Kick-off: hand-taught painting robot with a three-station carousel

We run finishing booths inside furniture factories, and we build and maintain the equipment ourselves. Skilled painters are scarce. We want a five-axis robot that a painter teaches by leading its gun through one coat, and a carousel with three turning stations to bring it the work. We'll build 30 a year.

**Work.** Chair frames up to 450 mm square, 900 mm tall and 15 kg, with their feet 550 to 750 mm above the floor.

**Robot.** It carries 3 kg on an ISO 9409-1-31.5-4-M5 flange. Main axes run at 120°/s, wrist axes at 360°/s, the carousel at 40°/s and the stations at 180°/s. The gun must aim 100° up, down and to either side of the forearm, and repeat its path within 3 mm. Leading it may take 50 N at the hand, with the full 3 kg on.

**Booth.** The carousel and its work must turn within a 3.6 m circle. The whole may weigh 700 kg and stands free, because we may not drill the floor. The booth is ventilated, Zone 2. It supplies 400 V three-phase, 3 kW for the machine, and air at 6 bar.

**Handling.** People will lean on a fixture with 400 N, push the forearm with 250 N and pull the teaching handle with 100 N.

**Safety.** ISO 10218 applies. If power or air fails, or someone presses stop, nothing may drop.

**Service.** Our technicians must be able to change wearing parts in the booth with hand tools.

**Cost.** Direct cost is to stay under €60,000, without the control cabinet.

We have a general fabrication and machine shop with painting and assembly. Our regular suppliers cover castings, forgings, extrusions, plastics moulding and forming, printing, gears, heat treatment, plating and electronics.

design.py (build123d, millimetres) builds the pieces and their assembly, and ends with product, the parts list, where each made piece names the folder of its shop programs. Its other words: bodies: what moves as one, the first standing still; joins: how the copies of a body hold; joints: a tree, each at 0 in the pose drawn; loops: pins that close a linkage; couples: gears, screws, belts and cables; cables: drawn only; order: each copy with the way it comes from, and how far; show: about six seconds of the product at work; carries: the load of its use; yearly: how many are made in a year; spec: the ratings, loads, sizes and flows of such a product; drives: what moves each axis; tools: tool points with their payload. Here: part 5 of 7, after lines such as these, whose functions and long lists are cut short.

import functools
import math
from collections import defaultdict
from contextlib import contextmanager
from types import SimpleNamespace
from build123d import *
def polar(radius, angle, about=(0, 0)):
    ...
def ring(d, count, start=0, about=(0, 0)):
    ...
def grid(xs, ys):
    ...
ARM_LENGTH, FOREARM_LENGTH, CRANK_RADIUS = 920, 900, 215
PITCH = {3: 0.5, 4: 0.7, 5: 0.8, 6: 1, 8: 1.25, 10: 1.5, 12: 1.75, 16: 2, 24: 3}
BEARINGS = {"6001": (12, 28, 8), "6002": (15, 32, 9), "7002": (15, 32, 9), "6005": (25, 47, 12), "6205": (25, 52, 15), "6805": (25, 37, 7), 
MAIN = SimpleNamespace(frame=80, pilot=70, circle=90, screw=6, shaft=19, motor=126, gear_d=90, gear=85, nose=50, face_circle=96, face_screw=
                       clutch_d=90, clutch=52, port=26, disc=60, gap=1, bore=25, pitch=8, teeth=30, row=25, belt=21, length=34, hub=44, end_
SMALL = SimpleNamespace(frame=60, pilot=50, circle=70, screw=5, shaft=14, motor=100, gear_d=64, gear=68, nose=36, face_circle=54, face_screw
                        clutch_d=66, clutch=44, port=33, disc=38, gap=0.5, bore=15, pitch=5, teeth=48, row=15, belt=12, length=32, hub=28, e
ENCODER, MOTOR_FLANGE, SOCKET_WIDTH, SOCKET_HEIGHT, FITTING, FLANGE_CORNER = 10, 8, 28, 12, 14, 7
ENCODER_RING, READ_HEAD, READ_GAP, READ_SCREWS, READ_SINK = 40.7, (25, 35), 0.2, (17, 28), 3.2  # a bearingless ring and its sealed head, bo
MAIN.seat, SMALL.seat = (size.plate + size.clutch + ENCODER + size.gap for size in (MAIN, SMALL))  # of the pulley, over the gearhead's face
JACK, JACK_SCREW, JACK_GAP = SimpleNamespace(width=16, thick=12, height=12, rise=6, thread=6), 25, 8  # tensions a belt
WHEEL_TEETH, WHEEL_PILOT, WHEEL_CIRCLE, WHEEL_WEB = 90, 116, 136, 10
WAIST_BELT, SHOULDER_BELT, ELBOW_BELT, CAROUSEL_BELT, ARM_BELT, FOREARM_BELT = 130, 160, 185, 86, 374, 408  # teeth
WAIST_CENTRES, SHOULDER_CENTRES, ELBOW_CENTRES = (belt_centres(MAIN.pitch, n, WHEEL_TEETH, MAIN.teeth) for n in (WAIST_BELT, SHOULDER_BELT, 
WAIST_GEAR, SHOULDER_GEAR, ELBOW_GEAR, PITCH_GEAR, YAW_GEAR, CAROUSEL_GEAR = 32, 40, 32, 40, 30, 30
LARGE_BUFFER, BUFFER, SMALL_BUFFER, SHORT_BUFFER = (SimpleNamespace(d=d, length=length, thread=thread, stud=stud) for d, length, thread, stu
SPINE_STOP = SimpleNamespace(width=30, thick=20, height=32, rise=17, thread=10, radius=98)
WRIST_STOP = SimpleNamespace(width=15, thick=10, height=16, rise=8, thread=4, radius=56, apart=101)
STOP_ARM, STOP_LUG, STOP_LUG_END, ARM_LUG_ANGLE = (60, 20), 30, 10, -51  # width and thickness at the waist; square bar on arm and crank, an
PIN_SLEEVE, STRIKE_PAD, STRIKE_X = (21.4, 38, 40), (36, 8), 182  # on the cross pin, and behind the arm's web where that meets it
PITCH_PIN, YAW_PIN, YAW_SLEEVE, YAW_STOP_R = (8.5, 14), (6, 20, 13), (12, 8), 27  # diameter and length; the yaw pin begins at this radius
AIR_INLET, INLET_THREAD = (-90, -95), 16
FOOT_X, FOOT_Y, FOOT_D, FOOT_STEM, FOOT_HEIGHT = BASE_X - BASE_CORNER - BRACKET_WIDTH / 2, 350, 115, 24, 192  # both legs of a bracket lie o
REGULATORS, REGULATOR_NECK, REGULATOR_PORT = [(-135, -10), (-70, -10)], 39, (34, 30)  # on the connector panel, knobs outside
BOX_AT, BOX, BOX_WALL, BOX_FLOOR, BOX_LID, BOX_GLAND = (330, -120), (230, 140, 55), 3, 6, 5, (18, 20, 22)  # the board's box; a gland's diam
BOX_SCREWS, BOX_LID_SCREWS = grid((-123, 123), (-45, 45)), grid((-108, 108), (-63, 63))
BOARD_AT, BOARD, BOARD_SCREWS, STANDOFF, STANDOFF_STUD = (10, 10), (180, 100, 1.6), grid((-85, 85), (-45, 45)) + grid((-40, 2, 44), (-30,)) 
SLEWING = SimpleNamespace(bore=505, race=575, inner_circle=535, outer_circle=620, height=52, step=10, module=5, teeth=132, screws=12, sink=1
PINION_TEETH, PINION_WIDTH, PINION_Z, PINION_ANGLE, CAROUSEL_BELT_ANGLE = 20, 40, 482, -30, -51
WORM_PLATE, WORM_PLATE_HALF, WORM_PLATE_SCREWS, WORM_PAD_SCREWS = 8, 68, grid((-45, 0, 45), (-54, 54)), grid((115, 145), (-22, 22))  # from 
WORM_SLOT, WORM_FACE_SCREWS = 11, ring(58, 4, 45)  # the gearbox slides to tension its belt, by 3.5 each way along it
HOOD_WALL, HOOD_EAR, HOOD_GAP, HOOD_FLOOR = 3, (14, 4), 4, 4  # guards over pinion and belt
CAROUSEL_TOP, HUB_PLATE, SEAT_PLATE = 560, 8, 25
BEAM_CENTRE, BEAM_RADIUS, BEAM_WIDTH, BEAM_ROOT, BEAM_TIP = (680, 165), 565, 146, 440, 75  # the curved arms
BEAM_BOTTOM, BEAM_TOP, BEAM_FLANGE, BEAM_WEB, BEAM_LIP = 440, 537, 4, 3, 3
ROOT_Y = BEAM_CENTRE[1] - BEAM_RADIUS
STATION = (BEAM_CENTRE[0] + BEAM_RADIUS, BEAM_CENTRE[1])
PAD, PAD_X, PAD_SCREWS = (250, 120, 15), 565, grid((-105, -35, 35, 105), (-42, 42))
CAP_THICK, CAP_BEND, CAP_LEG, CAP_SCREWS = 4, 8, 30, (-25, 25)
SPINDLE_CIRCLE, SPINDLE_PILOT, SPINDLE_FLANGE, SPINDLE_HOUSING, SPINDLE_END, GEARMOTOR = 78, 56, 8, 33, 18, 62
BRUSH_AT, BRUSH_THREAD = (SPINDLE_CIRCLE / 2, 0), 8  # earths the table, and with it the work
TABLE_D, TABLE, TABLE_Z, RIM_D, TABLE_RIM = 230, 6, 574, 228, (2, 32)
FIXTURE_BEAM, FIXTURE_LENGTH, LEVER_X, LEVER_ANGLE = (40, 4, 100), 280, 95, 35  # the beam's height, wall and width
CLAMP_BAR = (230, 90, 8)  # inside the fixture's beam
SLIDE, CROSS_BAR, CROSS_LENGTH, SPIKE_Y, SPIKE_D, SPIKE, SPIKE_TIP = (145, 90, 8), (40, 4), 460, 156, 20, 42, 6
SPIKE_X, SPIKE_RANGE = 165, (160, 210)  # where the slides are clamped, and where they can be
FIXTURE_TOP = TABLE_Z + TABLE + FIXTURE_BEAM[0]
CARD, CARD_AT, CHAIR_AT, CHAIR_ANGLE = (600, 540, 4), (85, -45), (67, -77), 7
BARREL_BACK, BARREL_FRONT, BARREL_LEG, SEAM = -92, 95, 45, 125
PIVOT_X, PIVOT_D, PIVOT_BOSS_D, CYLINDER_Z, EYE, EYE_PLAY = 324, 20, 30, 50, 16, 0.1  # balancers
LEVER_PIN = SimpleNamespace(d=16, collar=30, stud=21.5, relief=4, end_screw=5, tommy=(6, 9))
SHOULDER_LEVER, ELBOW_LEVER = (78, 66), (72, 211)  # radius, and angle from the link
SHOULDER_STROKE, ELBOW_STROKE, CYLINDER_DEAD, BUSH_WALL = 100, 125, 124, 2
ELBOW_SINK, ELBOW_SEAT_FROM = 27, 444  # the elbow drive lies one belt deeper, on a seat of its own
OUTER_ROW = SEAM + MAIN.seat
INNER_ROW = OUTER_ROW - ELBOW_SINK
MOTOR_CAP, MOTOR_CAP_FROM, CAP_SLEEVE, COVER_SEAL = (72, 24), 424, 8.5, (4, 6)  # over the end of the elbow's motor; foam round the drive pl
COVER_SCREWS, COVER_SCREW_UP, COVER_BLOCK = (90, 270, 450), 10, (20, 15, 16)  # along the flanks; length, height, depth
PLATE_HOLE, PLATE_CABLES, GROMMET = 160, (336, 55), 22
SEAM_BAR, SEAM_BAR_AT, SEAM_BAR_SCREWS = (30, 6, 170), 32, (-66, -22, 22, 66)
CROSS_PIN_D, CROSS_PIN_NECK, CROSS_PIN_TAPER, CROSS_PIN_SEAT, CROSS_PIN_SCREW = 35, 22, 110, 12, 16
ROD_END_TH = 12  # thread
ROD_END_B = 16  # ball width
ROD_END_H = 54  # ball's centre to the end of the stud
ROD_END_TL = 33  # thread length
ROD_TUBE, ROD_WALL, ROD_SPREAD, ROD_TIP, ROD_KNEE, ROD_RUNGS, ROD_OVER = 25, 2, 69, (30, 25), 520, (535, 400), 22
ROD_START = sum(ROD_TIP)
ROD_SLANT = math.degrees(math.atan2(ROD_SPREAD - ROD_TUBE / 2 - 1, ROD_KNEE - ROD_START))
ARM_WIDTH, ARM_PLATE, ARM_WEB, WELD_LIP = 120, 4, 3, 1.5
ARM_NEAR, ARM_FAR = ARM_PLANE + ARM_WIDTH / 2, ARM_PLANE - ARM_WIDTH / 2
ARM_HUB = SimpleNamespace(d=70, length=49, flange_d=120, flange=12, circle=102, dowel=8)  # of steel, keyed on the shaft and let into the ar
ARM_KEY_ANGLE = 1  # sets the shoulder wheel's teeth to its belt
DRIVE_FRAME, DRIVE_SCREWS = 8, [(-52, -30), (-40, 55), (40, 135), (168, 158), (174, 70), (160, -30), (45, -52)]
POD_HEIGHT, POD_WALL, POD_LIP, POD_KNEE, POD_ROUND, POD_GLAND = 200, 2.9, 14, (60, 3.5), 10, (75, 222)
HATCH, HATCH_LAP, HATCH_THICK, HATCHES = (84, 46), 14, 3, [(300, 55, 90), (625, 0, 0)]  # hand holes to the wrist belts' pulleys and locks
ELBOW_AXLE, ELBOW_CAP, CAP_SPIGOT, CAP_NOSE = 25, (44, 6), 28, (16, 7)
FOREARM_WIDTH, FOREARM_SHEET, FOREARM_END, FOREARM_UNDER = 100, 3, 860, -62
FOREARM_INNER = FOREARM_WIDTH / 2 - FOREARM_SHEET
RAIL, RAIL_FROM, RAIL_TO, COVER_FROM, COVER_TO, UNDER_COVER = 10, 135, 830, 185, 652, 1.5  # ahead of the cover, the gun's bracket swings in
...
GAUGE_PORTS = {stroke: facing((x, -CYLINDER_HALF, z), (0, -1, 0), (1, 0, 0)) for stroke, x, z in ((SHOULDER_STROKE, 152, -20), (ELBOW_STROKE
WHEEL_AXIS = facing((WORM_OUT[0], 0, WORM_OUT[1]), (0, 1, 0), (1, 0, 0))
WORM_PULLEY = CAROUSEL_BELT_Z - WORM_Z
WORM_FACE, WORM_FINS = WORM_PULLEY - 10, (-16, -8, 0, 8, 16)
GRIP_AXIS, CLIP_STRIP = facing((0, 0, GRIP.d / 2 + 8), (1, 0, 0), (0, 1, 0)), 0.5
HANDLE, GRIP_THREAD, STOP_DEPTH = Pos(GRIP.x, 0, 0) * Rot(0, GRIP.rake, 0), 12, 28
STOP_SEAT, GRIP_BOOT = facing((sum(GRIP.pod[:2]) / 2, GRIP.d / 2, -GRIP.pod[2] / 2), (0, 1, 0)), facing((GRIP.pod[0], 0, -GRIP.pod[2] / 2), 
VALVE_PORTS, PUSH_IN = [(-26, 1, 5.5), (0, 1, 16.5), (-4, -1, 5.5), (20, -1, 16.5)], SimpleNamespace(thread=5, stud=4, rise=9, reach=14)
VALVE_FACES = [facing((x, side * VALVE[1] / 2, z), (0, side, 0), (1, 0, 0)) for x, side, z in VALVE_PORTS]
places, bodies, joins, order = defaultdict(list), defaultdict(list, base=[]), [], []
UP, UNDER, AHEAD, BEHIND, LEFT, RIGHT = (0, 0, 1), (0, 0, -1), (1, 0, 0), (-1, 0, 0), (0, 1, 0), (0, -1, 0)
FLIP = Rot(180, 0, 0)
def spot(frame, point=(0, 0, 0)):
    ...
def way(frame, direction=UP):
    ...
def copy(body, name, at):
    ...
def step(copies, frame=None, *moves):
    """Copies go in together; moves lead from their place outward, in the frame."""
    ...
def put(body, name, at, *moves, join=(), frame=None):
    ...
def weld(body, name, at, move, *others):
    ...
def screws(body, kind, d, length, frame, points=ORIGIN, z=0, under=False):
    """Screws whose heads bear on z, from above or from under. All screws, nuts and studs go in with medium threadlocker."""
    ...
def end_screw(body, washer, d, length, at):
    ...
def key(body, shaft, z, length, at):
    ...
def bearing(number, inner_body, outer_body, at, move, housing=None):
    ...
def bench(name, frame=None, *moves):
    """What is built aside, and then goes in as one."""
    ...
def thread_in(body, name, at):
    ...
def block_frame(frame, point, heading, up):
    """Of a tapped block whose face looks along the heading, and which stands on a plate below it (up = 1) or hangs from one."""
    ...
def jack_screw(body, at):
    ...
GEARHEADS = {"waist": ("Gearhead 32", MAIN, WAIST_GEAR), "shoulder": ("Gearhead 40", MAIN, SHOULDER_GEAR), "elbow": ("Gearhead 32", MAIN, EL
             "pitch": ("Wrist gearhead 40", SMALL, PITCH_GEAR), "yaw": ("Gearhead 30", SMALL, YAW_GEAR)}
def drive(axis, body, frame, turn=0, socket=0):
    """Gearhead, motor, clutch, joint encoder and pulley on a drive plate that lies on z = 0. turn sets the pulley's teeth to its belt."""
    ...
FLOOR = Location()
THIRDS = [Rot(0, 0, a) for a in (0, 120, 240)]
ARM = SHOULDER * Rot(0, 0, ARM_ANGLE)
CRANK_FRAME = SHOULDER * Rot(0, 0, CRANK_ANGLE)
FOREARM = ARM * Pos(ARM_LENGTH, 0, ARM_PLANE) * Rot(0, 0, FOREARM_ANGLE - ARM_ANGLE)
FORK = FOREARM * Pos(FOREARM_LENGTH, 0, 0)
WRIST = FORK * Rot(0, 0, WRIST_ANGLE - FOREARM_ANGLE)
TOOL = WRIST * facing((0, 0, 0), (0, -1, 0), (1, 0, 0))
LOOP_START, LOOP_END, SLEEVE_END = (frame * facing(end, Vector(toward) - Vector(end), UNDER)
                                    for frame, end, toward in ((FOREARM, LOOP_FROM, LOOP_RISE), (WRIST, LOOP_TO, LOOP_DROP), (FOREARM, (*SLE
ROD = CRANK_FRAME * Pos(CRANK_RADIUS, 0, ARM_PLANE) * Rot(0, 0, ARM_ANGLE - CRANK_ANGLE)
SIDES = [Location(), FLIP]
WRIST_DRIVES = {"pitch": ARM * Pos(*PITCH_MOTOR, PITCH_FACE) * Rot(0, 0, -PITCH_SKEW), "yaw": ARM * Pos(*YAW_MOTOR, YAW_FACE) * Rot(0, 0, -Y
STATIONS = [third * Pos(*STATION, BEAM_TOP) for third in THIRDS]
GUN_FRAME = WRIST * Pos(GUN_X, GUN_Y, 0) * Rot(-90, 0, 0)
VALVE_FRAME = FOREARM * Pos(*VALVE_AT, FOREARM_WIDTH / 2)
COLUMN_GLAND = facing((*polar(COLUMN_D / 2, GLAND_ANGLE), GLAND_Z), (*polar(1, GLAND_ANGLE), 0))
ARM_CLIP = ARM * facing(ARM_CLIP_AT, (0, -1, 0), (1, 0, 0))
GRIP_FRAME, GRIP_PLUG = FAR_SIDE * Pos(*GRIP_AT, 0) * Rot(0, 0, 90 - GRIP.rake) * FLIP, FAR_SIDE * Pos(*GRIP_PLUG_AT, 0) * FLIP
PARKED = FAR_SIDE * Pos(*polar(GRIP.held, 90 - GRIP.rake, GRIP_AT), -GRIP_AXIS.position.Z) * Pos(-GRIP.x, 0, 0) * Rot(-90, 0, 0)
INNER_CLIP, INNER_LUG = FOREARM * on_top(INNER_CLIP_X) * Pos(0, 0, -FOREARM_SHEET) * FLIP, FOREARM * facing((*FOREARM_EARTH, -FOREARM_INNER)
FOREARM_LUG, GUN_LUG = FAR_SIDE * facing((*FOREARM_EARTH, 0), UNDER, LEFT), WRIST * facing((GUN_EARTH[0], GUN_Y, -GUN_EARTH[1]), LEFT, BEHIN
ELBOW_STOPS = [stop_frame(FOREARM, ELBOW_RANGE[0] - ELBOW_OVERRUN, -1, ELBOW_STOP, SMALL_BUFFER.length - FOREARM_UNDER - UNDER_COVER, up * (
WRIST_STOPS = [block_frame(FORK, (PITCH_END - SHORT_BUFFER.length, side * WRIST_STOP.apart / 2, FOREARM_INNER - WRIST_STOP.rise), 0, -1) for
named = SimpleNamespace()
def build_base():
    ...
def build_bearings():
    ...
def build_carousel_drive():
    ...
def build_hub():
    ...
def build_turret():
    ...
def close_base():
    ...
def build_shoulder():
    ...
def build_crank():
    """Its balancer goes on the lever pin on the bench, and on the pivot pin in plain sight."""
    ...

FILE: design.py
def close_turret():
    shaft, plate_frame = ARM * Rot(0, 0, ARM_KEY_ANGLE), HOUSING * Pos(0, 0, SEAM)
    jack = block_frame(plate_frame, (SHOULDER_CENTRES - MAIN.clutch_d / 2 - JACK_GAP, 0, MAIN.plate + JACK.rise), 0, 1)
    with bench("drive plate", HOUSING, (0, 0, 330)):
        plate = put("turret", "Drive plate", plate_frame)
        for along, side in grid(COVER_SCREWS, (1, -1)):
            weld("turret", "Cover block", HOUSING * cover_frame(along, side, True), (30, 0, 0), plate)
        weld("turret", "Jack block", jack, (0, 30, 0), plate)
        put("turret", "Cover seal", plate_frame * Pos(0, 0, 1), (0, 0, -30), join=(plate, "glue"))
        put("turret", "Grommet", plate_frame * Pos(*PLATE_CABLES, MAIN.plate), (0, 0, 20), join=(plate, "press"))
        drive("shoulder", "turret", plate_frame * Pos(SHOULDER_CENTRES, 0, 0))
        jack_screw("turret", jack)
    screws("turret", "Cap", 6, 16, plate_frame, RIM_SCREWS + TAIL_SCREWS, MAIN.plate)
    drive("elbow", "turret", plate_frame * Pos(ELBOW_CENTRES, 0, -ELBOW_SINK), turn=180 / MAIN.teeth)
    screws("turret", "Button", JACK.thread, 35, HOUSING * DRAW_SCREW)
    named.crank_wheel = put("crank", "Ring wheel", CRANK_FRAME * Pos(0, 0, INNER_ROW), (0, 0, 80))
    screws("crank", "Cap", 8, 80, CRANK_FRAME, CRANK_BOLTS, CRANK_WHEEL_Z + WHEEL_WEB)
    thread_in("turret", "Elbow belt", HOUSING * Pos(0, 0, INNER_ROW))
    for angle in KEY_PAIR:
        key("lower arm", *SHOULDER_KEYS[1], shaft * Rot(0, 0, angle))
    put("lower arm", "Shoulder wheel", shaft * Pos(0, 0, OUTER_ROW), (0, 0, 60))
    end_screw("lower arm", 46, 10, 25, shaft * Pos(0, 0, OUTER_ROW + MAIN.row))
    thread_in("turret", "Shoulder belt", HOUSING * Pos(0, 0, OUTER_ROW))
    put("turret", "Motor cap", HOUSING * Pos(0, 0, BARREL_BACK), (0, 0, -60))
    step([copy("turret", f"Spacer 6x{CAP_SLEEVE}x{HOOD_WALL}", HOUSING * Pos(*point, BARREL_BACK - HOOD_WALL)) for point in TAIL_SCREWS], HOUSING, (0, 0, -20))
    screws("turret", "Button", 6, 10, HOUSING, TAIL_SCREWS, BARREL_BACK - HOOD_WALL, under=True)
    bar = HOUSING * flank_frame(SEAM_BAR_AT, -1, 0)
    put("turret", "Seam bar", bar, (0, 0, 30))
    screws("turret", "Button", 4, 10, bar, grid(SEAM_BAR_SCREWS, (0,)), SEAM_BAR[1])
    put("turret", "Capsule cover", plate_frame, (0, 0, 150))
    for along, side in grid(COVER_SCREWS, (1, -1)):
        screws("turret", "Button", 5, 12, HOUSING * cover_frame(along, side))
    put("turret", "Cable gland", COLUMN_GLAND, (0, 0, 30))


def build_lower_arm():
    shaft, lever = ARM * Rot(0, 0, ARM_KEY_ANGLE), ARM * Pos(*polar(*SHOULDER_LEVER), ARM_FACE)
    for angle in KEY_PAIR:
        key("lower arm", *SHOULDER_KEYS[0], shaft * Rot(0, 0, angle))
    with bench("lower arm", ARM, (0, 0, -200)):
        near = put("lower arm", "Arm near plate", ARM * Pos(0, 0, ARM_NEAR - ARM_PLATE))
        flange = weld("lower arm", "Arm flange", shaft * Pos(0, 0, ARM_NEAR), (0, 0, 50), near)
        weld("lower arm", "Arm lug", ARM * Rot(0, 0, ARM_LUG_ANGLE) * Pos(SPINE_STOP.radius, 0, ARM_FACE), (0, 0, 40), flange)
        weld("lower arm", "Elbow stop", ELBOW_STOPS[0], (0, 40, 0), near)
        front = weld("lower arm", "Arm front web", ARM, (0, 0, -150), near)
        rear = weld("lower arm", "Arm rear web", ARM, (0, 0, -150), near, front)
        start, end = course(FRONT_WEB_COURSE, WELD_LIP + ARM_WEB)[2]
        weld("lower arm", "Strike pad", ARM * facing((*on_line((start, end), STRIKE_X), 0), UP, (end[0] - start[0], end[1] - start[1], 0)), (0, 0, -150), near, front)
        with bench("far plate", ARM, (0, 0, -50)):
            far = put("lower arm", "Arm far plate", ARM * Pos(0, 0, ARM_FAR))
            weld("lower arm", "Drive frame", ARM * Pos(0, 0, ARM_FAR + ARM_PLATE), (0, 0, 30), far)
            weld("lower arm", "Elbow stop", ELBOW_STOPS[1], (0, 40, 0), far)
        joins.extend([[far, front, "weld"], [far, rear, "weld"]])
        hub = shaft * Pos(0, 0, ARM_FACE)
        for point in ARM_HUB_DOWELS:
            put("lower arm", f"Dowel {ARM_HUB.dowel}x24", hub * Pos(*point, -ARM_HUB.flange - 13), (0, 0, 40), join=(flange, "press"))
        put("lower arm", "Shoulder hub", hub, (0, 0, 70))
        screws("lower arm", "Button", 8, 30, hub, ARM_HUB_BOLTS)
        put("lower arm", "Shoulder lever pin", lever, (0, 0, 40))
        for at in ELBOW_STOPS:
            put("lower arm", "Small buffer", at, (0, 0, 60))
    end_screw("lower arm", 56, 12, 30, ARM * Pos(0, 0, ARM_HUB_END) * FLIP)
    end_screw("lower arm", 19, LEVER_PIN.end_screw, 12, lever * Pos(0, 0, lever_journal(-ARM_FACE)[2]))
    plate = ARM * Pos(0, 0, ARM_FAR - SMALL.plate)
    with bench("wrist drives", ARM, (0, 0, -150)):
        drive_plate = put("lower arm", "Wrist drive plate", plate)
        weld("lower arm", "Short gearhead cup", WRIST_DRIVES["pitch"] * Pos(0, 0, SMALL.plate) * FLIP, (0, 0, -30), drive_plate)
        weld("lower arm", "Gearhead cup", WRIST_DRIVES["yaw"], (0, 0, -30), drive_plate)
        for axis, at in WRIST_DRIVES.items():
            drive(axis, "lower arm", at, socket=90)
        put("lower arm", "Cable gland", plate * Pos(*POD_GLAND, SMALL.plate), (0, 0, 30))
    screws("lower arm", "Cap", 6, 20, plate, DRIVE_SCREWS, under=True)
    put("lower arm", "Wrist drive cover", plate, (0, 0, -240))
    screws("lower arm", "Button", 4, 8, plate, POD_SCREWS, -POD_WALL, under=True)
    put("lower arm", "Small hose clip", ARM_CLIP * Pos(-14, 0, 0), (0, 0, 30))
    screws("lower arm", "Button", 3, 6, ARM_CLIP, z=3)

def build_wrist():
    half, yaw = DRUM_WIDTH / 2, "yaw shaft"
    drum = put("wrist", "Wrist drum", WRIST)
    for k in (0, 1):
        bearing("7002", "tool", "wrist", TOOL * Pos(0, 0, -DRUM_FLAT - OUTPUT_BEARINGS * (1 - k / 2)), (0, 0, 40), drum)
    put("wrist", "Bearing retainer", WRIST * UNDER_DRUM, (0, 0, 20))
    screws("wrist", "Countersunk", 3, 8, WRIST * UNDER_DRUM, ring(RETAINER_CIRCLE, 4, 45), RETAINER[1])
    shaft = FORK * Rot(0, 0, CROSS_SHAFT_ANGLE)
    with bench("tool shaft", TOOL, (0, 0, 80)):
        flange = put("tool", "Tool shaft", TOOL)
        put("tool", f"Dowel {TOOL_DOWEL}x12", TOOL * Pos(TOOL_CIRCLE / 2, 0, -TOOL_FACE - 7), (0, 0, 20), join=(flange, "press"))
        put("tool", "Dowel {}x{}".format(*YAW_PIN), TOOL * YAW_PIN_FRAME, (0, 0, 20), join=(flange, "press"))
    step([copy("wrist", "Stop sleeve", WRIST * UNDER_DRUM * Pos(*point, RETAINER[1])) for point in YAW_STOPS], WRIST * UNDER_DRUM, (0, 0, 30))
    screws("wrist", "Button", 4, 20, WRIST * UNDER_DRUM, YAW_STOPS, RETAINER[1] + YAW_SLEEVE[1])
    put("tool", "Spacer 15x19x11", TOOL * Pos(0, 0, BEVEL_BACK), (0, 25, 0), (0, 0, -60), frame=WRIST)
    for angle in KEY_PAIR:
        key("tool", *TOOL_KEY, TOOL * Rot(0, 0, angle))
    named.tool_gear = put("tool", "Mitre gear", TOOL, (0, 14, 0), (0, 0, -70), frame=WRIST)
    put("tool", "End washer 19 M5", TOOL * Pos(0, 0, BEVEL_FRONT) * FLIP, (0, 5, 0), (0, 0, -60), frame=WRIST)
    screws("tool", "Countersunk", 5, 12, TOOL * FLIP, z=4 - BEVEL_FRONT)
    put("wrist", "Set screw M10x10", WRIST * Rot(-90, 0, 0) * Pos(0, 0, DRUM_D / 2 - 0.5), (0, 0, 30))
    bearing("6002", yaw, "wrist", WRIST * Pos(0, 0, DRUM_BEARING_Z), (0, 0, 30), drum)
    put(yaw, "Cross shaft", shaft, (0, 0, -140))
    for angle in KEY_PAIR:
        key(yaw, WRIST_SHAFT, *BEVEL_KEY, shaft * Rot(0, 0, angle))
    named.yaw_gear = put(yaw, "Mitre gear", shaft * FLIP, (0, 0, 80))
    with bench("wrist lid", WRIST, (0, 0, -60)):
        lid_frame = WRIST * Pos(0, 0, DRUM_WALL - half) * FLIP
        lid = put("wrist", "Wrist lid", lid_frame)
        bearing("6002", yaw, "wrist", WRIST * Pos(0, 0, -LID_BOSS_END), (0, 0, -20), lid)
    screws("wrist", "Countersunk", 3, 12, lid_frame, LID_SCREWS, DRUM_WALL)
    put("wrist", "Pitch pulley", FORK, (0, 0, 50))
    screws("wrist", "Cap", 5, 16, WRIST, PULLEY_BOLTS, OUTER_BELT + SMALL.row - 6)
    put("wrist", "Spacer 5x{}x{}".format(*PITCH_PIN), WRIST * Pos(WRIST_STOP.radius, 0, half), (0, 0, 30))
    screws("wrist", "Cap", 5, 25, WRIST, [(WRIST_STOP.radius, 0)], half + PITCH_PIN[1])
    put(yaw, f"Spacer 15x19x{DISC_BEARING_Z - DRUM_BOSS_END:g}", FORK * Pos(0, 0, DRUM_BOSS_END), (0, 0, 50))
    for angle in KEY_PAIR:
        key(yaw, WRIST_SHAFT, *YAW_KEY, shaft * Rot(0, 0, angle))
    put(yaw, "Yaw pulley", shaft * FLIP, (0, 0, 50))
    put(yaw, f"Spacer 15x19x{DISC_BEARING_Z - YAW_HUB_END:g}", FORK * FLIP * Pos(0, 0, YAW_HUB_END), (0, 0, 30))
    for k, side in enumerate(SIDES):
        with bench(f"cheek {k + 1}", FORK * side, (0, 0, 40)):
            face = FORK * side * Pos(0, 0, CHEEK_Z + CHEEK)
            put("forearm", "Wrist cheek", face * Pos(0, 0, -CHEEK))
            disc = put("forearm", "Wrist disc", face, (0, 0, 20))
            screws("forearm", "Countersunk", 4, 12, face, DISC_SCREWS, DISC)
            put("forearm", "Pulley guard", FORK * side, (0, 0, -30))
            screws("forearm", "Countersunk", 3, 8, FORK * side, PULLEY_GUARD_SCREWS, PULLEY_GUARD[1], under=True)
            bearing("6002", yaw, "forearm", FORK * side * Pos(0, 0, DISC_BEARING_Z), (0, 0, 20), disc)
        end_screw(yaw, 19, 5, 12, FORK * side * Pos(0, 0, DISC_TOP))


def build_forearm():
    width = BEARINGS["6805"][2]
    top = put("forearm", "Forearm top", FOREARM)
    for k, (side, name, z) in enumerate(zip(SIDES, ("Forearm near side", "Forearm far side"), (FOREARM_INNER, -FOREARM_WIDTH / 2))):
        with bench(name.lower(), FOREARM * side, (0, 0, 40)):
            plate = put("forearm", name, FOREARM * Pos(0, 0, z))
            boss = weld("forearm", "Elbow boss", FOREARM * side, (0, 0, 30), plate)
            weld("forearm", "Forearm rail", FOREARM * Pos(0, FOREARM_UNDER + UNDER_COVER, RAIL_Z * (-1) ** k) * Rot(-90, 0, 0), (0, 30 * (-1) ** k, 0), plate)
            for at in WRIST_STOPS if k == 0 else ():
                weld("forearm", "Wrist stop", at, (0, 30, 0), plate)
        joins.append([plate, top, "weld"])
    for k, side in enumerate(SIDES):
        bearing("6805", "lower arm", "forearm", FOREARM * side * Pos(0, 0, ELBOW_BEARING_Z), (0, 0, 20), f"Elbow boss-{k + 1}")
    with bench("rod lug", FOREARM, (0, 40, 0)):
        lug = put("forearm", "Rod lug", FOREARM * LUG_SEAT)
        bore, seat = FOREARM * Pos(*LUG_AT, 0), LUG_WIDTH / 2 - BEARINGS["6001"][2]
        bearing("6001", "rod", "forearm", bore * Pos(0, 0, seat), (0, 0, 20), lug)
        put("rod", "Spacer 12x16x74", bore * Pos(0, 0, -seat), (0, 0, -100))
        bearing("6001", "rod", "forearm", bore * FLIP * Pos(0, 0, seat), (0, 0, 20), lug)
    screws("forearm", "Cap", 6, 12, FOREARM * on_top(LUG_AT[0]), LUG_SCREWS, -FOREARM_SHEET, under=True)
    for side in SIDES:
        at = FOREARM * Pos(*ROLLER_AT, 0) * side
        put("forearm", "Guide roller", at * Pos(0, 0, FOREARM_INNER), (0, -120, 0), frame=FOREARM)
        screws("forearm", "Button", 8, 12, at, z=FOREARM_WIDTH / 2)
    socket = FOREARM * Pos(*GRIP_SOCKET_AT, FOREARM_WIDTH / 2)
    put("forearm", "Grip socket", socket, (0, 0, 20))
    screws("forearm", "Button", 4, 12, socket, grid(GRIP_SCREWS, (0,)), GRIP_SOCKET[2])
    step([copy("forearm", "Nut M4", socket * Pos(x, 0, -FOREARM_SHEET) * FLIP) for x in GRIP_SCREWS], socket, (0, 0, -30), (0, -60, 0))
    put("forearm", "Grip plug", GRIP_PLUG, (0, 0, 30))
    put("forearm", "Bulkhead nut", GRIP_PLUG * Pos(0, 0, -FOREARM_SHEET) * FLIP, (0, 0, 30))
    for at in WRIST_STOPS:
        put("forearm", "Short buffer", at, (0, 0, 40))
    with bench("wrist", FOREARM, (150, 0, 0)):
        build_wrist()
    for side in SIDES:
        screws("forearm", "Countersunk", 5, 16, FORK * side, CHEEK_SCREWS, CHEEK_Z + CHEEK)
        for x, y in CHEEK_SCREWS:
            put("forearm", "Nut M5", FORK * side * Pos(x, y, FOREARM_INNER) * FLIP, (0, 0, 12))
    for axis, side in zip(("pitch", "yaw"), SIDES):
        at = FOREARM * side
        put("lower arm", "Spacer 25x28.5x2", at * Pos(0, 0, OUTER_BELT + SMALL.row), (0, 0, -5), (-100, 0, 0))
        with bench(f"{axis} idler", FOREARM, (0, -120, 0)):
            idler = put(f"{axis} idler", "Elbow idler", at)
            bearing("6805", "lower arm", f"{axis} idler", at * Pos(0, 0, INNER_BELT), (0, 0, -20), idler)
            put("lower arm", "Spacer 25x28.5x19", at * Pos(0, 0, INNER_BELT + width), (0, 0, 40))
            bearing("6805", "lower arm", f"{axis} idler", at * Pos(0, 0, OUTER_BELT + SMALL.row - width), (0, 0, 20), idler)
    put("lower arm", "Spacer 25x28.5x26", FOREARM * Pos(0, 0, -INNER_BELT), (0, -120, 0))
    put("lower arm", "Elbow axle", FOREARM, (0, 0, 150))
    for z in (OUTER_BELT, -OUTER_BELT - SMALL.row):
        thread_in("forearm", "Forearm belt", FOREARM * Pos(0, 0, z))
    put("forearm", "Small hose clip", INNER_CLIP * Pos(-14, 0, 0), (0, 0, 30))
    screws("forearm", "Button", 3, 6, INNER_CLIP, z=3)
    put("forearm", "Ring terminal", FOREARM_LUG, (0, 0, 20))
    screws("forearm", "Button", 6, 12, FOREARM_LUG, z=1)
    put("forearm", "Ring terminal", INNER_LUG, (0, 0, 20))
    put("forearm", "Nut M6", INNER_LUG * Pos(0, 0, 1), (0, 0, 20))
    for name, side in (("Near belt guard", 1), ("Far belt guard", -1)):
        with bench(name.lower(), FOREARM, (-16, 0, 0), (0, 0, -20 * side), (0, -140, 0)):
            put("forearm", name, FOREARM)
            step([copy("forearm", "Nut M4", FOREARM * Pos(*point, side * GUARD_NUT_Z) * SIDES[side > 0]) for point in BELT_GUARD.screws], FOREARM, (0, 0, -20 * side))
        screws("forearm", "Countersunk", 4, 12, FOREARM, BELT_GUARD.screws, side * FOREARM_WIDTH / 2, under=side < 0)
    under = FOREARM * Pos(0, FOREARM_UNDER, 0) * Rot(-90, 0, 0)
    put("forearm", "Forearm cover", under, (0, 0, -20))
    screws("forearm", "Button", 4, 8, under, grid(UNDER_SCREWS, (-RAIL_Z, RAIL_Z)), under=True)


def build_rod():
    with bench("push rod", ROD, (0, 0, -400)):
        tip = put("rod", "Rod tip", ROD * facing((ROD_TIP[0], 0, 0), AHEAD, UP))
        tubes = []
        for side in SIDES:
            foot = ROD * side * facing((ROD_START, 0, ROD_TUBE / 2 + 1), (math.cos(math.radians(ROD_SLANT)), 0, math.sin(math.radians(ROD_SLANT))), (math.sin(math.radians(ROD_SLANT)), 0, -math.cos(math.radians(ROD_SLANT))))
            lower = weld("rod", "Rod lower tube", foot, (0, 0, 40), tip)
            tubes.append((lower, weld("rod", "Rod upper tube", ROD * side * facing((ROD_KNEE, 0, ROD_SPREAD), AHEAD, UNDER), (0, 0, 40), lower)))
        weld("rod", "Rod long rung", ROD * Pos(ROD_RUNGS[0], 0, -ROD_INNER), (0, 60, 0), tubes[0][1], tubes[1][1])
        weld("rod", "Rod short rung", ROD * Pos(ROD_RUNGS[1], 0, -RUNG_HALF), (0, 60, 0), tubes[0][0], tubes[1][0])
        for side, (_, upper) in zip(SIDES, tubes):
            weld("rod", "Rod bush", ROD * Pos(ARM_LENGTH, 0, 0) * side, (0, 0, 60), upper)
        put("rod", "Thin nut M12", ROD * facing((ROD_TIP[0], 0, 0), BEHIND), (0, 0, 20))
        eye = ROD * facing((0, 0, 0), BEHIND, LEFT)
        step([copy("rod", "Rod end body", eye), copy("crank", "Rod end ball", eye)], ROD, (-70, 0, 0))
    end_screw("crank", 17, 6, 16, ROD * FLIP * Pos(0, 0, ROD_END_B / 2))


def join_elbow():
    with bench("forearm", FOREARM, (700, 0, 0)):
        build_forearm()
    for side in SIDES:
        put("lower arm", "Elbow cap", FOREARM * side * Pos(0, 0, ARM_WIDTH / 2), (0, 0, 20))
        screws("lower arm", "Countersunk", 8, 35, FOREARM * side, z=ARM_WIDTH / 2 + ELBOW_CAP[1])
    for at in WRIST_DRIVES.values():
        thread_in("lower arm", "Arm belt", at * Pos(0, 0, SMALL.seat))
    for at in HATCH_FRAMES:
        hatch = ARM * at * Pos(0, 0, ARM_FAR - HATCH_THICK)
        put("lower arm", "Arm hatch", hatch, (0, 0, -20))
        screws("lower arm", "Button", 4, 8, hatch, HATCH_SCREWS, under=True)
    put("rod", "Rod pin", ROD * Pos(ARM_LENGTH, 0, 0), (0, 0, 200))
    for side in SIDES:
        end_screw("rod", 17, 6, 16, ROD * Pos(ARM_LENGTH, 0, 0) * side * Pos(0, 0, ROD_OUTER))


def fit_gun():
    up = WRIST * Rot(-90, 0, 0)
    bracket = put("tool", "Gun bracket", WRIST, (0, -30, 0))
    for name, side in (("Near edge guard", 1), ("Far edge guard", -1)):
        put("tool", name, WRIST, (0, 0, 20 * side), join=(bracket, "glue"))
    screws("tool", "Button", 5, 16, up, ring(TOOL_CIRCLE, 4, 45), TOOL_FACE - GUN_BRACKET, under=True)
    put("tool", "Gun bar", up * Pos(0, 0, GUN_DROP[1][1]), (20, 0, 20))
    screws("tool", "Countersunk", 6, 25, up, grid(BAR_SCREWS, (0,)), GUN_Y)
    for name, x in (*(("Nut M6", x) for x in BAR_SCREWS), ("Grip spigot", SPIGOT_X)):
        put("tool", name, up * Pos(x, 0, GUN_DROP[1][1] - GUN_BRACKET) * FLIP, (0, 0, 30))
    screws("tool", "Countersunk", 6, 20, up, [(SPIGOT_X, 0)], GUN_Y)
    put("tool", "Spray gun", GUN_FRAME, (0, 0, 30))
    screws("tool", "Button", 5, 20, GUN_FRAME, grid(GUN_SCREWS, (0,)), -GUN_BAR[1], under=True)
    put("tool", "Tube clip", up * Pos(TUBE_CLIP_X, 0, GUN_Y), (0, 0, 30))
    screws("tool", "Button", 3, 10, up, [(TUBE_CLIP_X + 14, 0)], GUN_Y + 3)
    with bench("pilot valve", VALVE_FRAME, (0, 0, 30)):
        put("forearm", "Pilot valve", VALVE_FRAME)
        for port in VALVE_FACES:
            put("forearm", "Push-in elbow", VALVE_FRAME * port, (0, 0, 15))
    screws("forearm", "Cap", 3, 25, VALVE_FRAME, grid(VALVE_SCREWS, (0,)), VALVE[2])
    for x in CLIPS:
        put("forearm", "Hose clip", FOREARM * on_top(x) * Pos(-14, 0, 0), (0, 0, 30))
        screws("forearm", "Button", 3, 6, FOREARM * on_top(x), z=3)
    put("tool", "Ring terminal", GUN_LUG, (0, 0, 20))
    screws("tool", "Button", 6, 8, GUN_LUG, z=1)
    for body, end in (("forearm", LOOP_START), ("tool", LOOP_END), ("forearm", SLEEVE_END)):
        put(body, "Cable tie", end * Pos(0, 0, 2), (0, 0, 10))
    clip = put("forearm", "Grip clip", GRIP_FRAME, (0, 0, 20))
    screws("forearm", "Button", 4, 6, GRIP_FRAME, grid(GRIP_CLIP_SCREWS, (0,)), CLIP_STRIP)
    shoe = PARKED * Pos(0, 0, SHOE[2])
    with bench("teaching grip", GRIP_FRAME, (120, 0, 0)):
        grip = put("forearm", "Teaching grip", PARKED)
        put("forearm", "Stop button", PARKED * STOP_SEAT, (0, 0, 40))
        put("forearm", "Grip shoe", shoe, (0, 0, 20))
        screws("forearm", "Button", 5, 30, shoe, grid(GRIP.screws, (0,)))
        put("forearm", "Index plunger", shoe * SHOE_END, (0, 0, 30))
        put("forearm", "Mount switch", shoe * Pos(MOUNT_X, 0, 0), (0, 0, 20))
        screws("forearm", "Cap", 3, 16, shoe * Pos(MOUNT_X, 0, 0), MOUNT_SCREWS, MOUNT_SWITCH[2] - 4)
    joins.append([grip, clip, "clamp"])


gearmotors = []


def build_station(k):
    third, station, turning = THIRDS[k], STATIONS[k], f"station {k + 1}"
    webs, width = third * Pos(0, 0, BEAM_BOTTOM + BEAM_FLANGE), BEARINGS["6005"][2]
    with bench(f"carousel arm {k + 1}", third, (0, 0, -2), (900, 0, 0)):
        bottom = put("carousel", "Beam bottom", third * Pos(0, 0, BEAM_BOTTOM))
        outer, inner = (weld("carousel", name, webs, (0, 0, 120), bottom) for name in ("Beam outer web", "Beam inner web"))
        top = weld("carousel", "Beam top", third * Pos(0, 0, BEAM_TOP - BEAM_FLANGE), (0, 0, 40), outer, inner)
        weld("carousel", "Beam pad", third * Pos(PAD_X, ROOT_Y, BEAM_TOP), (0, 0, 40), top)
        gearmotors.append([copy("carousel", "Gearmotor case", station), copy(turning, "Gearmotor output", station)])
        step(gearmotors[-1], station, (0, 0, -2), (0, 300, 0))
        with bench(f"spindle housing {k + 1}", station, (0, 0, 40)):
            housing = put("carousel", "Spindle housing", station)
            bearing("6005", turning, "carousel", station * Pos(0, 0, 0.5 - BEAM_FLANGE), (0, 0, -30), housing)
            put(turning, "Spacer 25x31x12.5", station * Pos(0, 0, 0.5 - BEAM_FLANGE + width), (0, 0, 50))
            bearing("6005", turning, "carousel", station * Pos(0, 0, SPINDLE_HOUSING - width), (0, 0, 30), housing)
        screws("carousel", "Cap", 6, 25, station, ring(SPINDLE_CIRCLE, 4, 45), SPINDLE_FLANGE)
        put("carousel", "Earth brush", station * Pos(*BRUSH_AT, SPINDLE_FLANGE), (0, 0, 40))
        with bench(f"table {k + 1}", station, (0, 0, 140)):
            spindle = put(turning, "Spindle", station)
            table = weld(turning, "Table", station * Pos(0, 0, TABLE_Z - BEAM_TOP), (0, 0, 30), spindle)
            weld(turning, "Table rim", station * Pos(0, 0, TABLE_Z - BEAM_TOP - TABLE_RIM[1]), (0, 0, -120), table)
            weld(turning, "Fixture beam", station * facing((0, 0, FIXTURE_TOP - BEAM_TOP - FIXTURE_BEAM[0] / 2), AHEAD, LEFT), (0, 40, 0), table)
            key(turning, *SPINDLE_KEY, station)
        put(turning, "End washer 26 M6", station * Pos(0, 0, -BEAM_FLANGE - GEARMOTOR) * FLIP, (0, 0, 60))
        screws(turning, "Countersunk", 6, 16, station * FLIP, z=BEAM_FLANGE + GEARMOTOR + 4)
        put("carousel", "Hole plug", third * Pos(*STATION, BEAM_BOTTOM), (0, 0, -20), join=(bottom, "press"))
        put("carousel", "Beam cap", webs * Pos(STATION[0], STATION[1] + BEAM_TIP, 0), (0, 60, 0))
        for side in (1, -1):
            screws("carousel", "Button", 4, 8, webs * facing((STATION[0], CAP_SCREW_Y, WEB_HEIGHT / 2), (side, 0, 0), LEFT), grid((0,), CAP_SCREWS), BEAM_INNER + BEAM_WEB)
    screws("carousel", "Countersunk", 8, 20, third, shifted(PAD_SCREWS, (PAD_X, ROOT_Y)), CAROUSEL_TOP)
    put(turning, "Clamp bar", station * Pos(0, 0, FIXTURE_TOP - BEAM_TOP - FIXTURE_BEAM[1] - CLAMP_BAR[2]), (FIXTURE_LENGTH, 0, 0))
    for half in (0, 180):
        deck = station * Rot(0, 0, half) * Pos(0, 0, FIXTURE_TOP - BEAM_TOP)
        line = deck * Pos(SPIKE_X, 0, 0)
        with bench(f"slide {k + 1} {half}", FLOOR, (0, 0, 60)):
            slide = put(turning, "Slide", line)
            weld(turning, "Cross bar", line * Pos(-CROSS_BAR[0] / 2, 0, 0) * Rot(-90, 0, 0), (0, 30, 0), slide)
            for y in (-SPIKE_Y, SPIKE_Y):
                put(turning, "Spike", line * Pos(0, y, 0), (0, 0, 30))
            screws(turning, "Cap", 8, 20, line, grid((0,), (-SPIKE_Y, SPIKE_Y)), -CROSS_BAR[1], under=True)  # without threadlocker: loosened to move the spikes
        put(turning, "Clamping lever", deck * Pos(LEVER_X, 0, SLIDE[2]) * Rot(0, 0, LEVER_ANGLE), (0, 0, 40))


with bench("base"):
    build_base()
    build_bearings()
    build_carousel_drive()
    build_hub()
    build_turret()
    close_base()
build_shoulder()
build_lower_arm()
build_crank()
close_turret()
build_rod()
join_elbow()
fit_gun()
for station in range(3):
    build_station(station)
TIPS = STATIONS[2] * Pos(0, 0, FIXTURE_TOP + SPIKE - BEAM_TOP)
put("station 3", "Card", TIPS * Pos(*CARD_AT, 0) * Rot(0, 0, CHAIR_ANGLE), (0, 0, 60), join=(*[f"Spike-{n}" for n in range(9, 13)], "rests"))
put("station 3", "Chair", TIPS * Pos(*CHAIR_AT, CARD[2]) * Rot(0, 0, CHAIR_ANGLE), (0, 0, 60), join=("Card-1", "rests"))


def placed(name, shape):
    return [at * shape for at in places[name]]


# ---- What the pieces are
STEEL, SHAFT, ALLOY, SHEET_AL, BAR_AL = "mild steel S235", "steel C45", "alloy steel 42CrMo4", "aluminium 5052-H32", "aluminium 6061-T6"
YELLOW, BLACK, DARK, ZINC, BRIGHT, OILED, ANODISED = "#f2c500 paint", "black paint", "#342c34 paint", "zinc steel", "aluminium", "steel", "black anodised"
MADE = [
    (STEEL, BLACK, "Deck, Base front, Base rear, Base end, Ledge, Foot bracket, Bottom plate, Service panel, Connector panel, Worm gear plate, Pedestal, Crank guard, Hood floor"),
    (STEEL, BLACK, "Drive post, Waist stop, Jack block, Waist drive plate, Drive plate, Cover block"),
    (STEEL, YELLOW, "Hub plate, Hub skirt, Hub seat, Index flag, Beam top, Beam bottom, Beam outer web, Beam inner web, Beam pad, Beam cap"),
    (STEEL, YELLOW, "Turret flange, Column, Barrel, Housing band, Housing rim, Spine, Pivot boss, Seam bar, Back cover, Spine stop, Elbow drive seat"),
    (STEEL, ZINC, "Stop arm, Wheel spacer, Countershaft housing, Spindle housing, Spindle, Table, Table rim, Fixture beam, Clamp bar, Slide, Cross bar, Spike"),
    (SHAFT, OILED, "Waist hub, Countershaft, Cartridge, Crank hub, Shoulder hub"),
    (ALLOY, OILED, "Shoulder shaft, Pivot pin, Shoulder lever pin, Elbow lever pin, Elbow axle, Rod pin, Cross shaft"),
    (ALLOY, ZINC, "Cross pin"),
    ("stainless steel 303", "stainless steel", "Tool shaft, Grip spigot"),
    (SHEET_AL, DARK, "Arm near plate, Arm far plate, Arm front web, Arm rear web, Drive frame, Arm hatch"),
    (BAR_AL, DARK, "Arm flange, Arm lug, Elbow stop, Strike pad"),
    (SHEET_AL, YELLOW, "Forearm near side, Forearm far side, Forearm top, Forearm cover, Wrist cheek, Wrist drive plate"),
    (BAR_AL, YELLOW, "Forearm rail, Elbow boss, Rod lower tube, Rod upper tube, Rod long rung, Rod short rung, Rod tip, Rod bush, Wrist stop, Gearhead cup, Short gearhead cup"),
    (BAR_AL, BRIGHT, "Elbow cap, Wrist disc, Bearing retainer"),
    ("structural steel S355", ZINC, "Crank, Crank lug"),
    (BAR_AL, ANODISED, "Rod lug, Wrist drum, Wrist lid, Grip socket, Grip shoe"),
    ("stainless steel 304", "stainless steel", "Gun bracket"),
    (BAR_AL, "white paint", "Gun bar"),  # bare where the gun, the bracket and the earth lug lie on it
    ("ABS", YELLOW, "Capsule cover, Wrist drive cover"),  # the paint is static-dissipative
    ("PA12", "dark grey plastic", "Pinion hood, Belt hood, Motor cap, Near belt guard, Far belt guard, Pulley guard"),
    ("FR4", "green", "Valve board"),
]
pieces = {name: {"folder": name.lower().replace(" ", "_"), "material": material, "finish": finish} for material, finish, names in MADE for name in names.split(", ")}


def tapped(d, points, z0, z1, pitch=None, male=False):
    return [{"male": male, "d": d, "pitch": pitch or PITCH[d], "from": [x, y, z0], "to": [x, y, z1]} for x, y in points]


def thread_along(frame, d, pitch, depth):
    """A tapped hole that goes in against the frame's z."""
    return {"male": False, "d": d, "pitch": pitch, "from": spot(frame), "to": spot(frame, (0, 0, -depth))}


def buy(name, sold_as, material, finish, grams=None, threads=(), **more):
    pieces[name] = {"bought": sold_as, "material": material, "finish": finish, **({"grams": grams} if grams else {}), **({"threads": threads} if threads else {}), **more}


STANDARDS = {"Cap screw": "ISO4762", "Button screw": "ISO7380", "Countersunk screw": "ISO10642", "Set screw": "ISO4026", "Nut": "ISO4032", "Thin nut": "ISO4035", "Dowel": "ISO2338"}
for name in places:
    kind, _, size = name.rpartition(" ")
    if kind in STANDARDS:
        pieces[name] = {"bought": f"{STANDARDS[kind]} {size}", "finish": OILED if kind == "Dowel" else ZINC}
    elif kind == "Spacer":
        buy(name, f"spacer sleeve {size}", "steel", OILED)  # shim rings make up what the weldments stray
    elif kind == "Key":
        buy(name, f"parallel key DIN 6885 B {size}", SHAFT, OILED)
    elif name.startswith("End washer"):
        buy(name, f"hardened countersunk shaft end washer, {name[11:]}", "steel", ZINC)
    elif kind[8:] in BEARINGS:
        special = {"7002": "sealed angular contact bearing 7002, 15 x 32 x 9", "71916": "sealed angular contact bearing 71916, 80 x 110 x 16, static 32 kN", "32008": "taper roller bearing 32008, 40 x 68 x 19"}
        buy(name, special.get(kind[8:], f"BEARING {kind[8:]}"), "bearing steel", "blackened steel" if size == "outer" else OILED)

ZONE = "ATEX II 3G, IP65"
for kind, size, watts, grams, torque, pull in (("Main", MAIN, 750, (2300, 600), 160, 5), ("Wrist", SMALL, 200, (950, 250), 50, 2)):
    servo = f"brushless servomotor {watts} W, 3000 rpm, {size.frame} mm flange, with 24 V brake and multi-turn encoder, {ZONE}"
    clutch = f"tooth clutch {torque} N m, spring engaged and air released, with flange, and output shaft in its own two bearings for {pull} kN of belt pull"  # made to order to suit the gearhead
    encoder = f"bearingless magnetic encoder, absolute in one turn, 18 bit, 24 V: ring {ENCODER_RING} x {ENCODER}, bore {size.bore + 8}, and potted read head {READ_HEAD[0]} x {READ_HEAD[1]} x {ENCODER}, {ZONE}"
    top, end = size.plate + size.clutch, size.seat + size.length - 0.5
    draw = [thread_along(CLUTCH_SIDE, JACK.thread, PITCH[JACK.thread], DRAW_THREAD)] if size is MAIN else []
    buy(f"{kind} servo case", servo, "aluminium", "black paint", grams[0])
    buy(f"{kind} servo rotor", servo, "steel", OILED, grams[1])
    buy(f"{kind} clutch case", clutch, "aluminium", "anodised aluminium", threads=tapped(3, READ_BOLTS, top, top - 9) + draw)
    buy(f"{kind} clutch rotor", clutch, "steel", OILED, threads=tapped(size.end_screw, ORIGIN, end, end - 20))
    buy(f"{kind} encoder case", encoder, "aluminium", "blue paint")
    buy(f"{kind} encoder disc", encoder, "steel", OILED)
    buy(f"{kind} drive pulley", f"timing pulley {size.pitch}M, {size.teeth} teeth, with hub, bore {size.bore}, keyway", "steel", "blackened steel")
for name, size, ratio in GEARHEADS.values():
    grams = (1700, 130, 950) if size is MAIN else (650, 100, 250)
    gearhead = f"planetary gearbox {size.gear_d} mm, two stages, {ratio} to 1"
    buy(f"{name} housing", gearhead, "steel", "grey paint", grams[0], tapped(size.screw, ring(size.circle, 4, 45), -size.gear, 16 - size.gear) + tapped(size.face_screw, ring(size.face_circle, 4, 45), 0, -16))
    buy(f"{name} sun", gearhead, "steel", OILED, grams[1])
    buy(f"{name} carrier", gearhead, "steel", OILED, grams[2])
for name, size, teeth in (("Waist", MAIN, WAIST_BELT), ("Shoulder", MAIN, SHOULDER_BELT), ("Elbow", MAIN, ELBOW_BELT), ("Carousel", MAIN, CAROUSEL_BELT), ("Arm", SMALL, ARM_BELT), ("Forearm", SMALL, FOREARM_BELT)):
    ends = "endless" if size is MAIN else "open, with a tensioning lock"  # the lock travels with its belt, up to 220 each way
    buy(f"{name} belt", f"timing belt {size.pitch}M, polyurethane with carbon cords, {size.belt} wide, {ends}, {teeth * size.pitch} long, {teeth} teeth", "rubber", "black rubber", flexible=True)
for stroke in (SHOULDER_STROKE, ELBOW_STROKE):
    cylinder = f"low-friction compact air cylinder 63 x {stroke}, with rear eye, adjustable rod eye, gauge port and hose-burst valve, pushes 1870 N and pulls 1750 N at 6 bar"
    buy(f"Cylinder {stroke} body", cylinder, "aluminium", "anodised aluminium", threads=[thread_along(GAUGE_PORTS[stroke], SWITCH_STUD[0], 1, SWITCH_STUD[1] + 1)])
    buy(f"Cylinder {stroke} rod", cylinder, "steel", "chrome", 480)
buy("Pressure switch", f"window pressure switch, 0 to 10 bar, two safety contacts, 24 V 0.5 A, M10 x 1, {ZONE}", "aluminium", "grey paint", 50, tapped(SWITCH_STUD[0], ORIGIN, 0, -SWITCH_STUD[1], 1, True))

for d in (LEVER_PIN.d, PIVOT_D):
    buy(f"Bush {d}", f"oil-filled sintered bronze bush {d} x {d + 2 * BUSH_WALL} x {EYE}", "sintered bronze", "bronze")
WAIST_RING = "bolted crossed roller bearing 160 x 295 x 35, sealed, static 173 kN"
SLEWING_RING = f"sealed slewing ring with external gear, module {SLEWING.module}, {SLEWING.teeth} teeth"
SLIP = f"sealed through-bore slip ring, bore 330, seven rings at 5 pitch: two for 48 V 30 A, four for signals and one for earth, {ZONE}"
WORM_BOX = f"worm gearbox {CAROUSEL_GEAR} to 1 with bevel input stage"
SPINDLE_MOTOR = f"worm gearmotor 50 to 1 with hollow shaft, brushless servomotor 48 V 400 W with its drive built in, brake and encoder, {ZONE}"
ROD_END = "rod end M12, male, right-hand, bore 12, 19 kN"
buy("Waist bearing outer", WAIST_RING, "bearing steel", OILED, 6500)
buy("Waist bearing inner", WAIST_RING, "bearing steel", OILED, 4900)
buy("Slewing ring inner", SLEWING_RING, "steel", "blackened steel")
buy("Slewing ring gear", SLEWING_RING, "steel", "blackened steel", threads=tapped(10, HUB_BOLTS, SLEWING.step + SLEWING.height, SLEWING.step + SLEWING.height - 26))
buy("Pinion", f"hardened spur pinion, module {SLEWING.module}, {PINION_TEETH} teeth, bore 25, keyway", "steel", OILED)
buy("Slip ring stator", SLIP, "aluminium", "anodised aluminium", 4500)
buy("Slip ring rotor", SLIP, "aluminium", ANODISED, 4000)
buy("Worm gear housing", WORM_BOX, "aluminium", BRIGHT, threads=tapped(6, ring(MAIN.circle, 4, 45), WORM_PLATE, WORM_PLATE + 14) + tapped(8, WORM_PAD_SCREWS, WORM_PLATE, WORM_PLATE + 16)
    + [{"male": False, "d": 5, "pitch": PITCH[5], "from": spot(WHEEL_AXIS, (*p, WORM_FACE)), "to": spot(WHEEL_AXIS, (*p, WORM_FACE - 10))} for p in WORM_FACE_SCREWS])
buy("Worm gear input", WORM_BOX, "steel", OILED)
buy("Worm", WORM_BOX, "steel", OILED)
buy("Worm wheel", WORM_BOX, "steel", OILED, threads=tapped(8, ORIGIN, WORM_PULLEY + MAIN.row - 0.5, WORM_PULLEY + MAIN.row - 20.5))
buy("Gearmotor case", SPINDLE_MOTOR, "aluminium", BRIGHT, 2700, tapped(6, ring(SPINDLE_CIRCLE, 4, 45), -BEAM_FLANGE, -BEAM_FLANGE - 16))
buy("Gearmotor output", SPINDLE_MOTOR, "steel", OILED)
# pulleys and gears come finish-bored from their makers
buy("Carousel pulley", f"timing pulley 8M, {MAIN.teeth} teeth, bore 25, keyway", "steel", "blackened steel")
buy("Gearbox pulley", f"timing pulley 8M, {MAIN.teeth} teeth, no flanges, bore 25, keyway", "steel", "blackened steel")
buy("Ring wheel", f"timing pulley 8M, {WHEEL_TEETH} teeth, web bored {WHEEL_PILOT}", "aluminium", BRIGHT)
buy("Shoulder wheel", f"timing pulley 8M, {WHEEL_TEETH} teeth, bore {SHOULDER_END}, two keyways", "steel", "blackened steel")
buy("Elbow idler", f"double timing pulley 5M, {SMALL.teeth} teeth, bored for two 6805", "aluminium", BRIGHT)
buy("Pitch pulley", f"timing pulley 5M, {SMALL.teeth} teeth, bored {BEARING_BOSS}, four screw holes", "aluminium", BRIGHT)
buy("Yaw pulley", f"timing pulley 5M, {SMALL.teeth} teeth, bore 15, two keyways", "steel", "blackened steel")
buy("Mitre gear", f"case-hardened mitre gear, module {BEVEL_MODULE}, {BEVEL_TEETH} teeth, lapped in pairs to 0.04 backlash, bore 15, two keyways", "steel", OILED)
buy("Guide roller", "belt guide roller 35 x 12 with its ball bearing, hub tapped M8", "aluminium", BRIGHT, threads=tapped(8, ORIGIN, 0, -12))
buy(f"Countersunk screw M{CROSS_PIN_SCREW}x40", f"countersunk socket screw M{CROSS_PIN_SCREW} x 40, class 10.9", "alloy steel", ZINC, threads=tapped(CROSS_PIN_SCREW, ORIGIN, -0.62 * CROSS_PIN_SCREW, -40, male=True))
buy("Lock nut KM8", "slotted lock nut KM8, M40 x 1.5", "steel", OILED, threads=tapped(40, ORIGIN, 0, 9, 1.5))
buy("Face nut M80", "self-locking precision nut M80 x 2, with four holes in its face", "steel", OILED, threads=tapped(80, ORIGIN, 0, 15, 2))
buy("Lip seal", "shaft seal 55 x 72 x 8, FKM", "rubber FKM", "brown rubber")
buy("Rod end body", ROD_END, ZINC, ZINC, 59, tapped(ROD_END_TH, ORIGIN, -ROD_END_H, ROD_END_TL - ROD_END_H, male=True))
buy("Rod end ball", ROD_END, "bearing steel", "chrome", 26)
for name, size, grams in (("Large buffer", LARGE_BUFFER, 130), ("Buffer", BUFFER, 80), ("Small buffer", SMALL_BUFFER, 7), ("Short buffer", SHORT_BUFFER, 5)):
    buy(name, f"polyurethane buffer {size.d} x {size.length} on a steel core with M{size.thread} stud", "steel", "orange plastic", grams, tapped(size.thread, ORIGIN, 0, -size.stud, male=True))
buy("Pin sleeve", "polyurethane spring sleeve {} x {} x {}, 90 Shore A".format(*PIN_SLEEVE), "TPU", "grey plastic")
for name in ("Near edge guard", "Far edge guard"):
    buy(name, f"self-adhesive polyurethane edge guard, U-section for {GUN_BRACKET} mm plate, 90 long", "TPU", "clear")
buy("Stop sleeve", "polyurethane stop {} x {} on a steel bush, bore 4".format(*YAW_SLEEVE), "steel", "black plastic", 3)
buy("Cover seal", "self-adhesive closed-cell foam tape {1} x {0}".format(*COVER_SEAL), "foam", "black rubber")
buy("Levelling foot", f"levelling foot M24 x 150, base {FOOT_D}, 2000 kg", "steel", ZINC, 1400, tapped(24, ORIGIN, 60, FOOT_HEIGHT, male=True))
buy("Clamping lever", "flat clamping lever M8 x 20, 66 long", "zinc", "black plastic", 70, tapped(8, ORIGIN, 0, -20, male=True))
buy("Hole plug", "blanking grommet for a 28 hole", "rubber EPDM", "black rubber")
buy("Cable gland", "cable gland M25 x 1.5, clamps 11 to 17 mm", "PA6", "black plastic", threads=tapped(25, ORIGIN, 0, -8, 1.5, True))
buy("Grommet", f"cable grommet for a {GROMMET} hole in {MAIN.plate} mm plate", "rubber EPDM", "black rubber")
buy("Connector", f"heavy-duty connector size 24 B, keyed, with hood and gland, six modules and earth, 500 V, {ZONE}", "aluminium", "grey paint", 600)
buy("Air inlet", "bulkhead push-in fitting M16 x 1 for 10 mm tube", "brass", "nickel", threads=tapped(INLET_THREAD, ORIGIN, 0, -16, 1, True))
buy("Bulkhead nut", "lock nut M16 x 1", "brass", "nickel", threads=tapped(INLET_THREAD, ORIGIN, 0, 5, 1))
buy("Regulator", "precision relieving air regulator with check valve, gauge in its locking knob, panel mount, 0.1 to 8 bar", "aluminium", "grey paint", 350, tapped(REGULATOR_NECK, ORIGIN, 0, 14, 1.5, True))
buy("Panel nut", f"panel nut M{REGULATOR_NECK} x 1.5", "aluminium", BRIGHT, threads=tapped(REGULATOR_NECK, ORIGIN, 0, 8, 1.5))
buy("Valve manifold", f"manifold with four solenoid valves 24 V 2 W, two of them in series with monitored spools, and two pressure switches, {ZONE}", "aluminium", "anodised aluminium", 1100)
BOARD_BOX = "die-cast box {} x {} x {} with gasket and six glands, restricted breathing, ".format(*BOX[:2], BOX[2] + BOX_LID) + ZONE
buy("Board box", BOARD_BOX, "aluminium", "grey paint", threads=tapped(4, BOX_LID_SCREWS, BOX[2], BOX[2] - 12) + tapped(3, shifted(BOARD_SCREWS, BOARD_AT), BOX_FLOOR, 0.8))
buy("Board box lid", "lid of the " + BOARD_BOX, "aluminium", "grey paint")
buy("Teaching grip", f"teaching grip with two-channel three-position enabling switch, trigger and record buttons, and a seat for a stop button, {ZONE}", "PA6", "black plastic", 220,
    tapped(5, grid(GRIP.screws, (0,)), 0, -GRIP_THREAD) + [thread_along(STOP_SEAT, INLET_THREAD, 1, STOP_DEPTH)])
buy("Stop button", f"emergency stop button, 16 mm, head 30, twist release, two positive-opening contacts, {ZONE}", "PA6", "red plastic", 20, tapped(INLET_THREAD, ORIGIN, 0, -STOP_DEPTH, 1, True))
buy("Index plunger", "index plunger M8x1, pin 4, travel 4, no rest position", "stainless steel", "stainless steel", 20, tapped(PLUNGER.thread, ORIGIN, 0, -PLUNGER.length, 1, True))
buy("Mount switch", f"flat inductive safety switch, two channels, 24 V, range 4 on aluminium, {ZONE}", "PA6", "yellow plastic", 25)
buy("Grip clip", f"spring tool clip for {GRIP.d} mm", "spring steel", "blackened steel", flexible=True)
buy("Grip plug", f"M12 panel socket, 12 poles, with its angled plug and a safety clip that only a tool opens, {ZONE}", "brass", "nickel", 45, tapped(INLET_THREAD, ORIGIN, 0, -12, 1, True))
buy("Cable tie", "cable tie 4.8 wide", "PA6", "white plastic")
buy("Standoff", "hexagon standoff M3 x 12, male and female", "brass", "brass", threads=tapped(3, ORIGIN, 0, -STANDOFF_STUD, male=True) + tapped(3, ORIGIN, STANDOFF, STANDOFF - 7))
buy("Index sensor", f"inductive proximity sensor M12 x 1, 24 V, with lock nut, {ZONE}", "brass", "nickel", 40, tapped(12, ORIGIN, 0, -30, 1, True))
buy("Earth brush", "earthing brush: carbon 6 dia on a 3 N spring, 8 travel, in a brass holder M8", "brass", "brass", 14, tapped(BRUSH_THREAD, ORIGIN, 0, 1 - SPINDLE_FLANGE, male=True))
buy("Ring terminal", "earth lug M6 for 6 mm2", "copper", "tin")
buy("Hose clip", f"conduit clip for {SLEEVE_D} mm sleeve", "PA6", "black plastic")
buy("Small hose clip", "conduit clip for 14 mm hose", "PA6", "black plastic")
buy("Tube clip", "tube clip for a 14 mm bundle", "PA6", "white plastic")
buy("Pilot valve", "air-piloted trigger valve with four M5 ports", "aluminium", BRIGHT, 160, [thread_along(port, PUSH_IN.thread, PITCH[PUSH_IN.thread], PUSH_IN.stud + 2) for port in VALVE_FACES])
buy("Push-in elbow", "swivelling push-in elbow M5 for 6 mm tube", "PA6", "black plastic", 5, tapped(PUSH_IN.thread, ORIGIN, 0, -PUSH_IN.stud, male=True))
buy("Spray gun", "automatic air spray gun, G1/4 ports, 7 bar", "aluminium", ANODISED, 720, tapped(5, grid(GUN_SCREWS, (0,)), 0, 14))
buy("Card", "sheet of corrugated card under the work", "cardboard", "#cfc2b8 paint", 250, prop=True)
buy("Chair", "beech chair frame to be painted", "beech", "#ecd2c0 paint", prop=True)


# ---- How it moves
def hinge(name, on, moves, frame, axis=UP, **more):
    return {"name": name, "type": "hinge", "on": on, "moves": moves, "at": spot(frame), "axis": way(frame, axis), **more}


FORWARD = UNDER  # turns a link toward the work
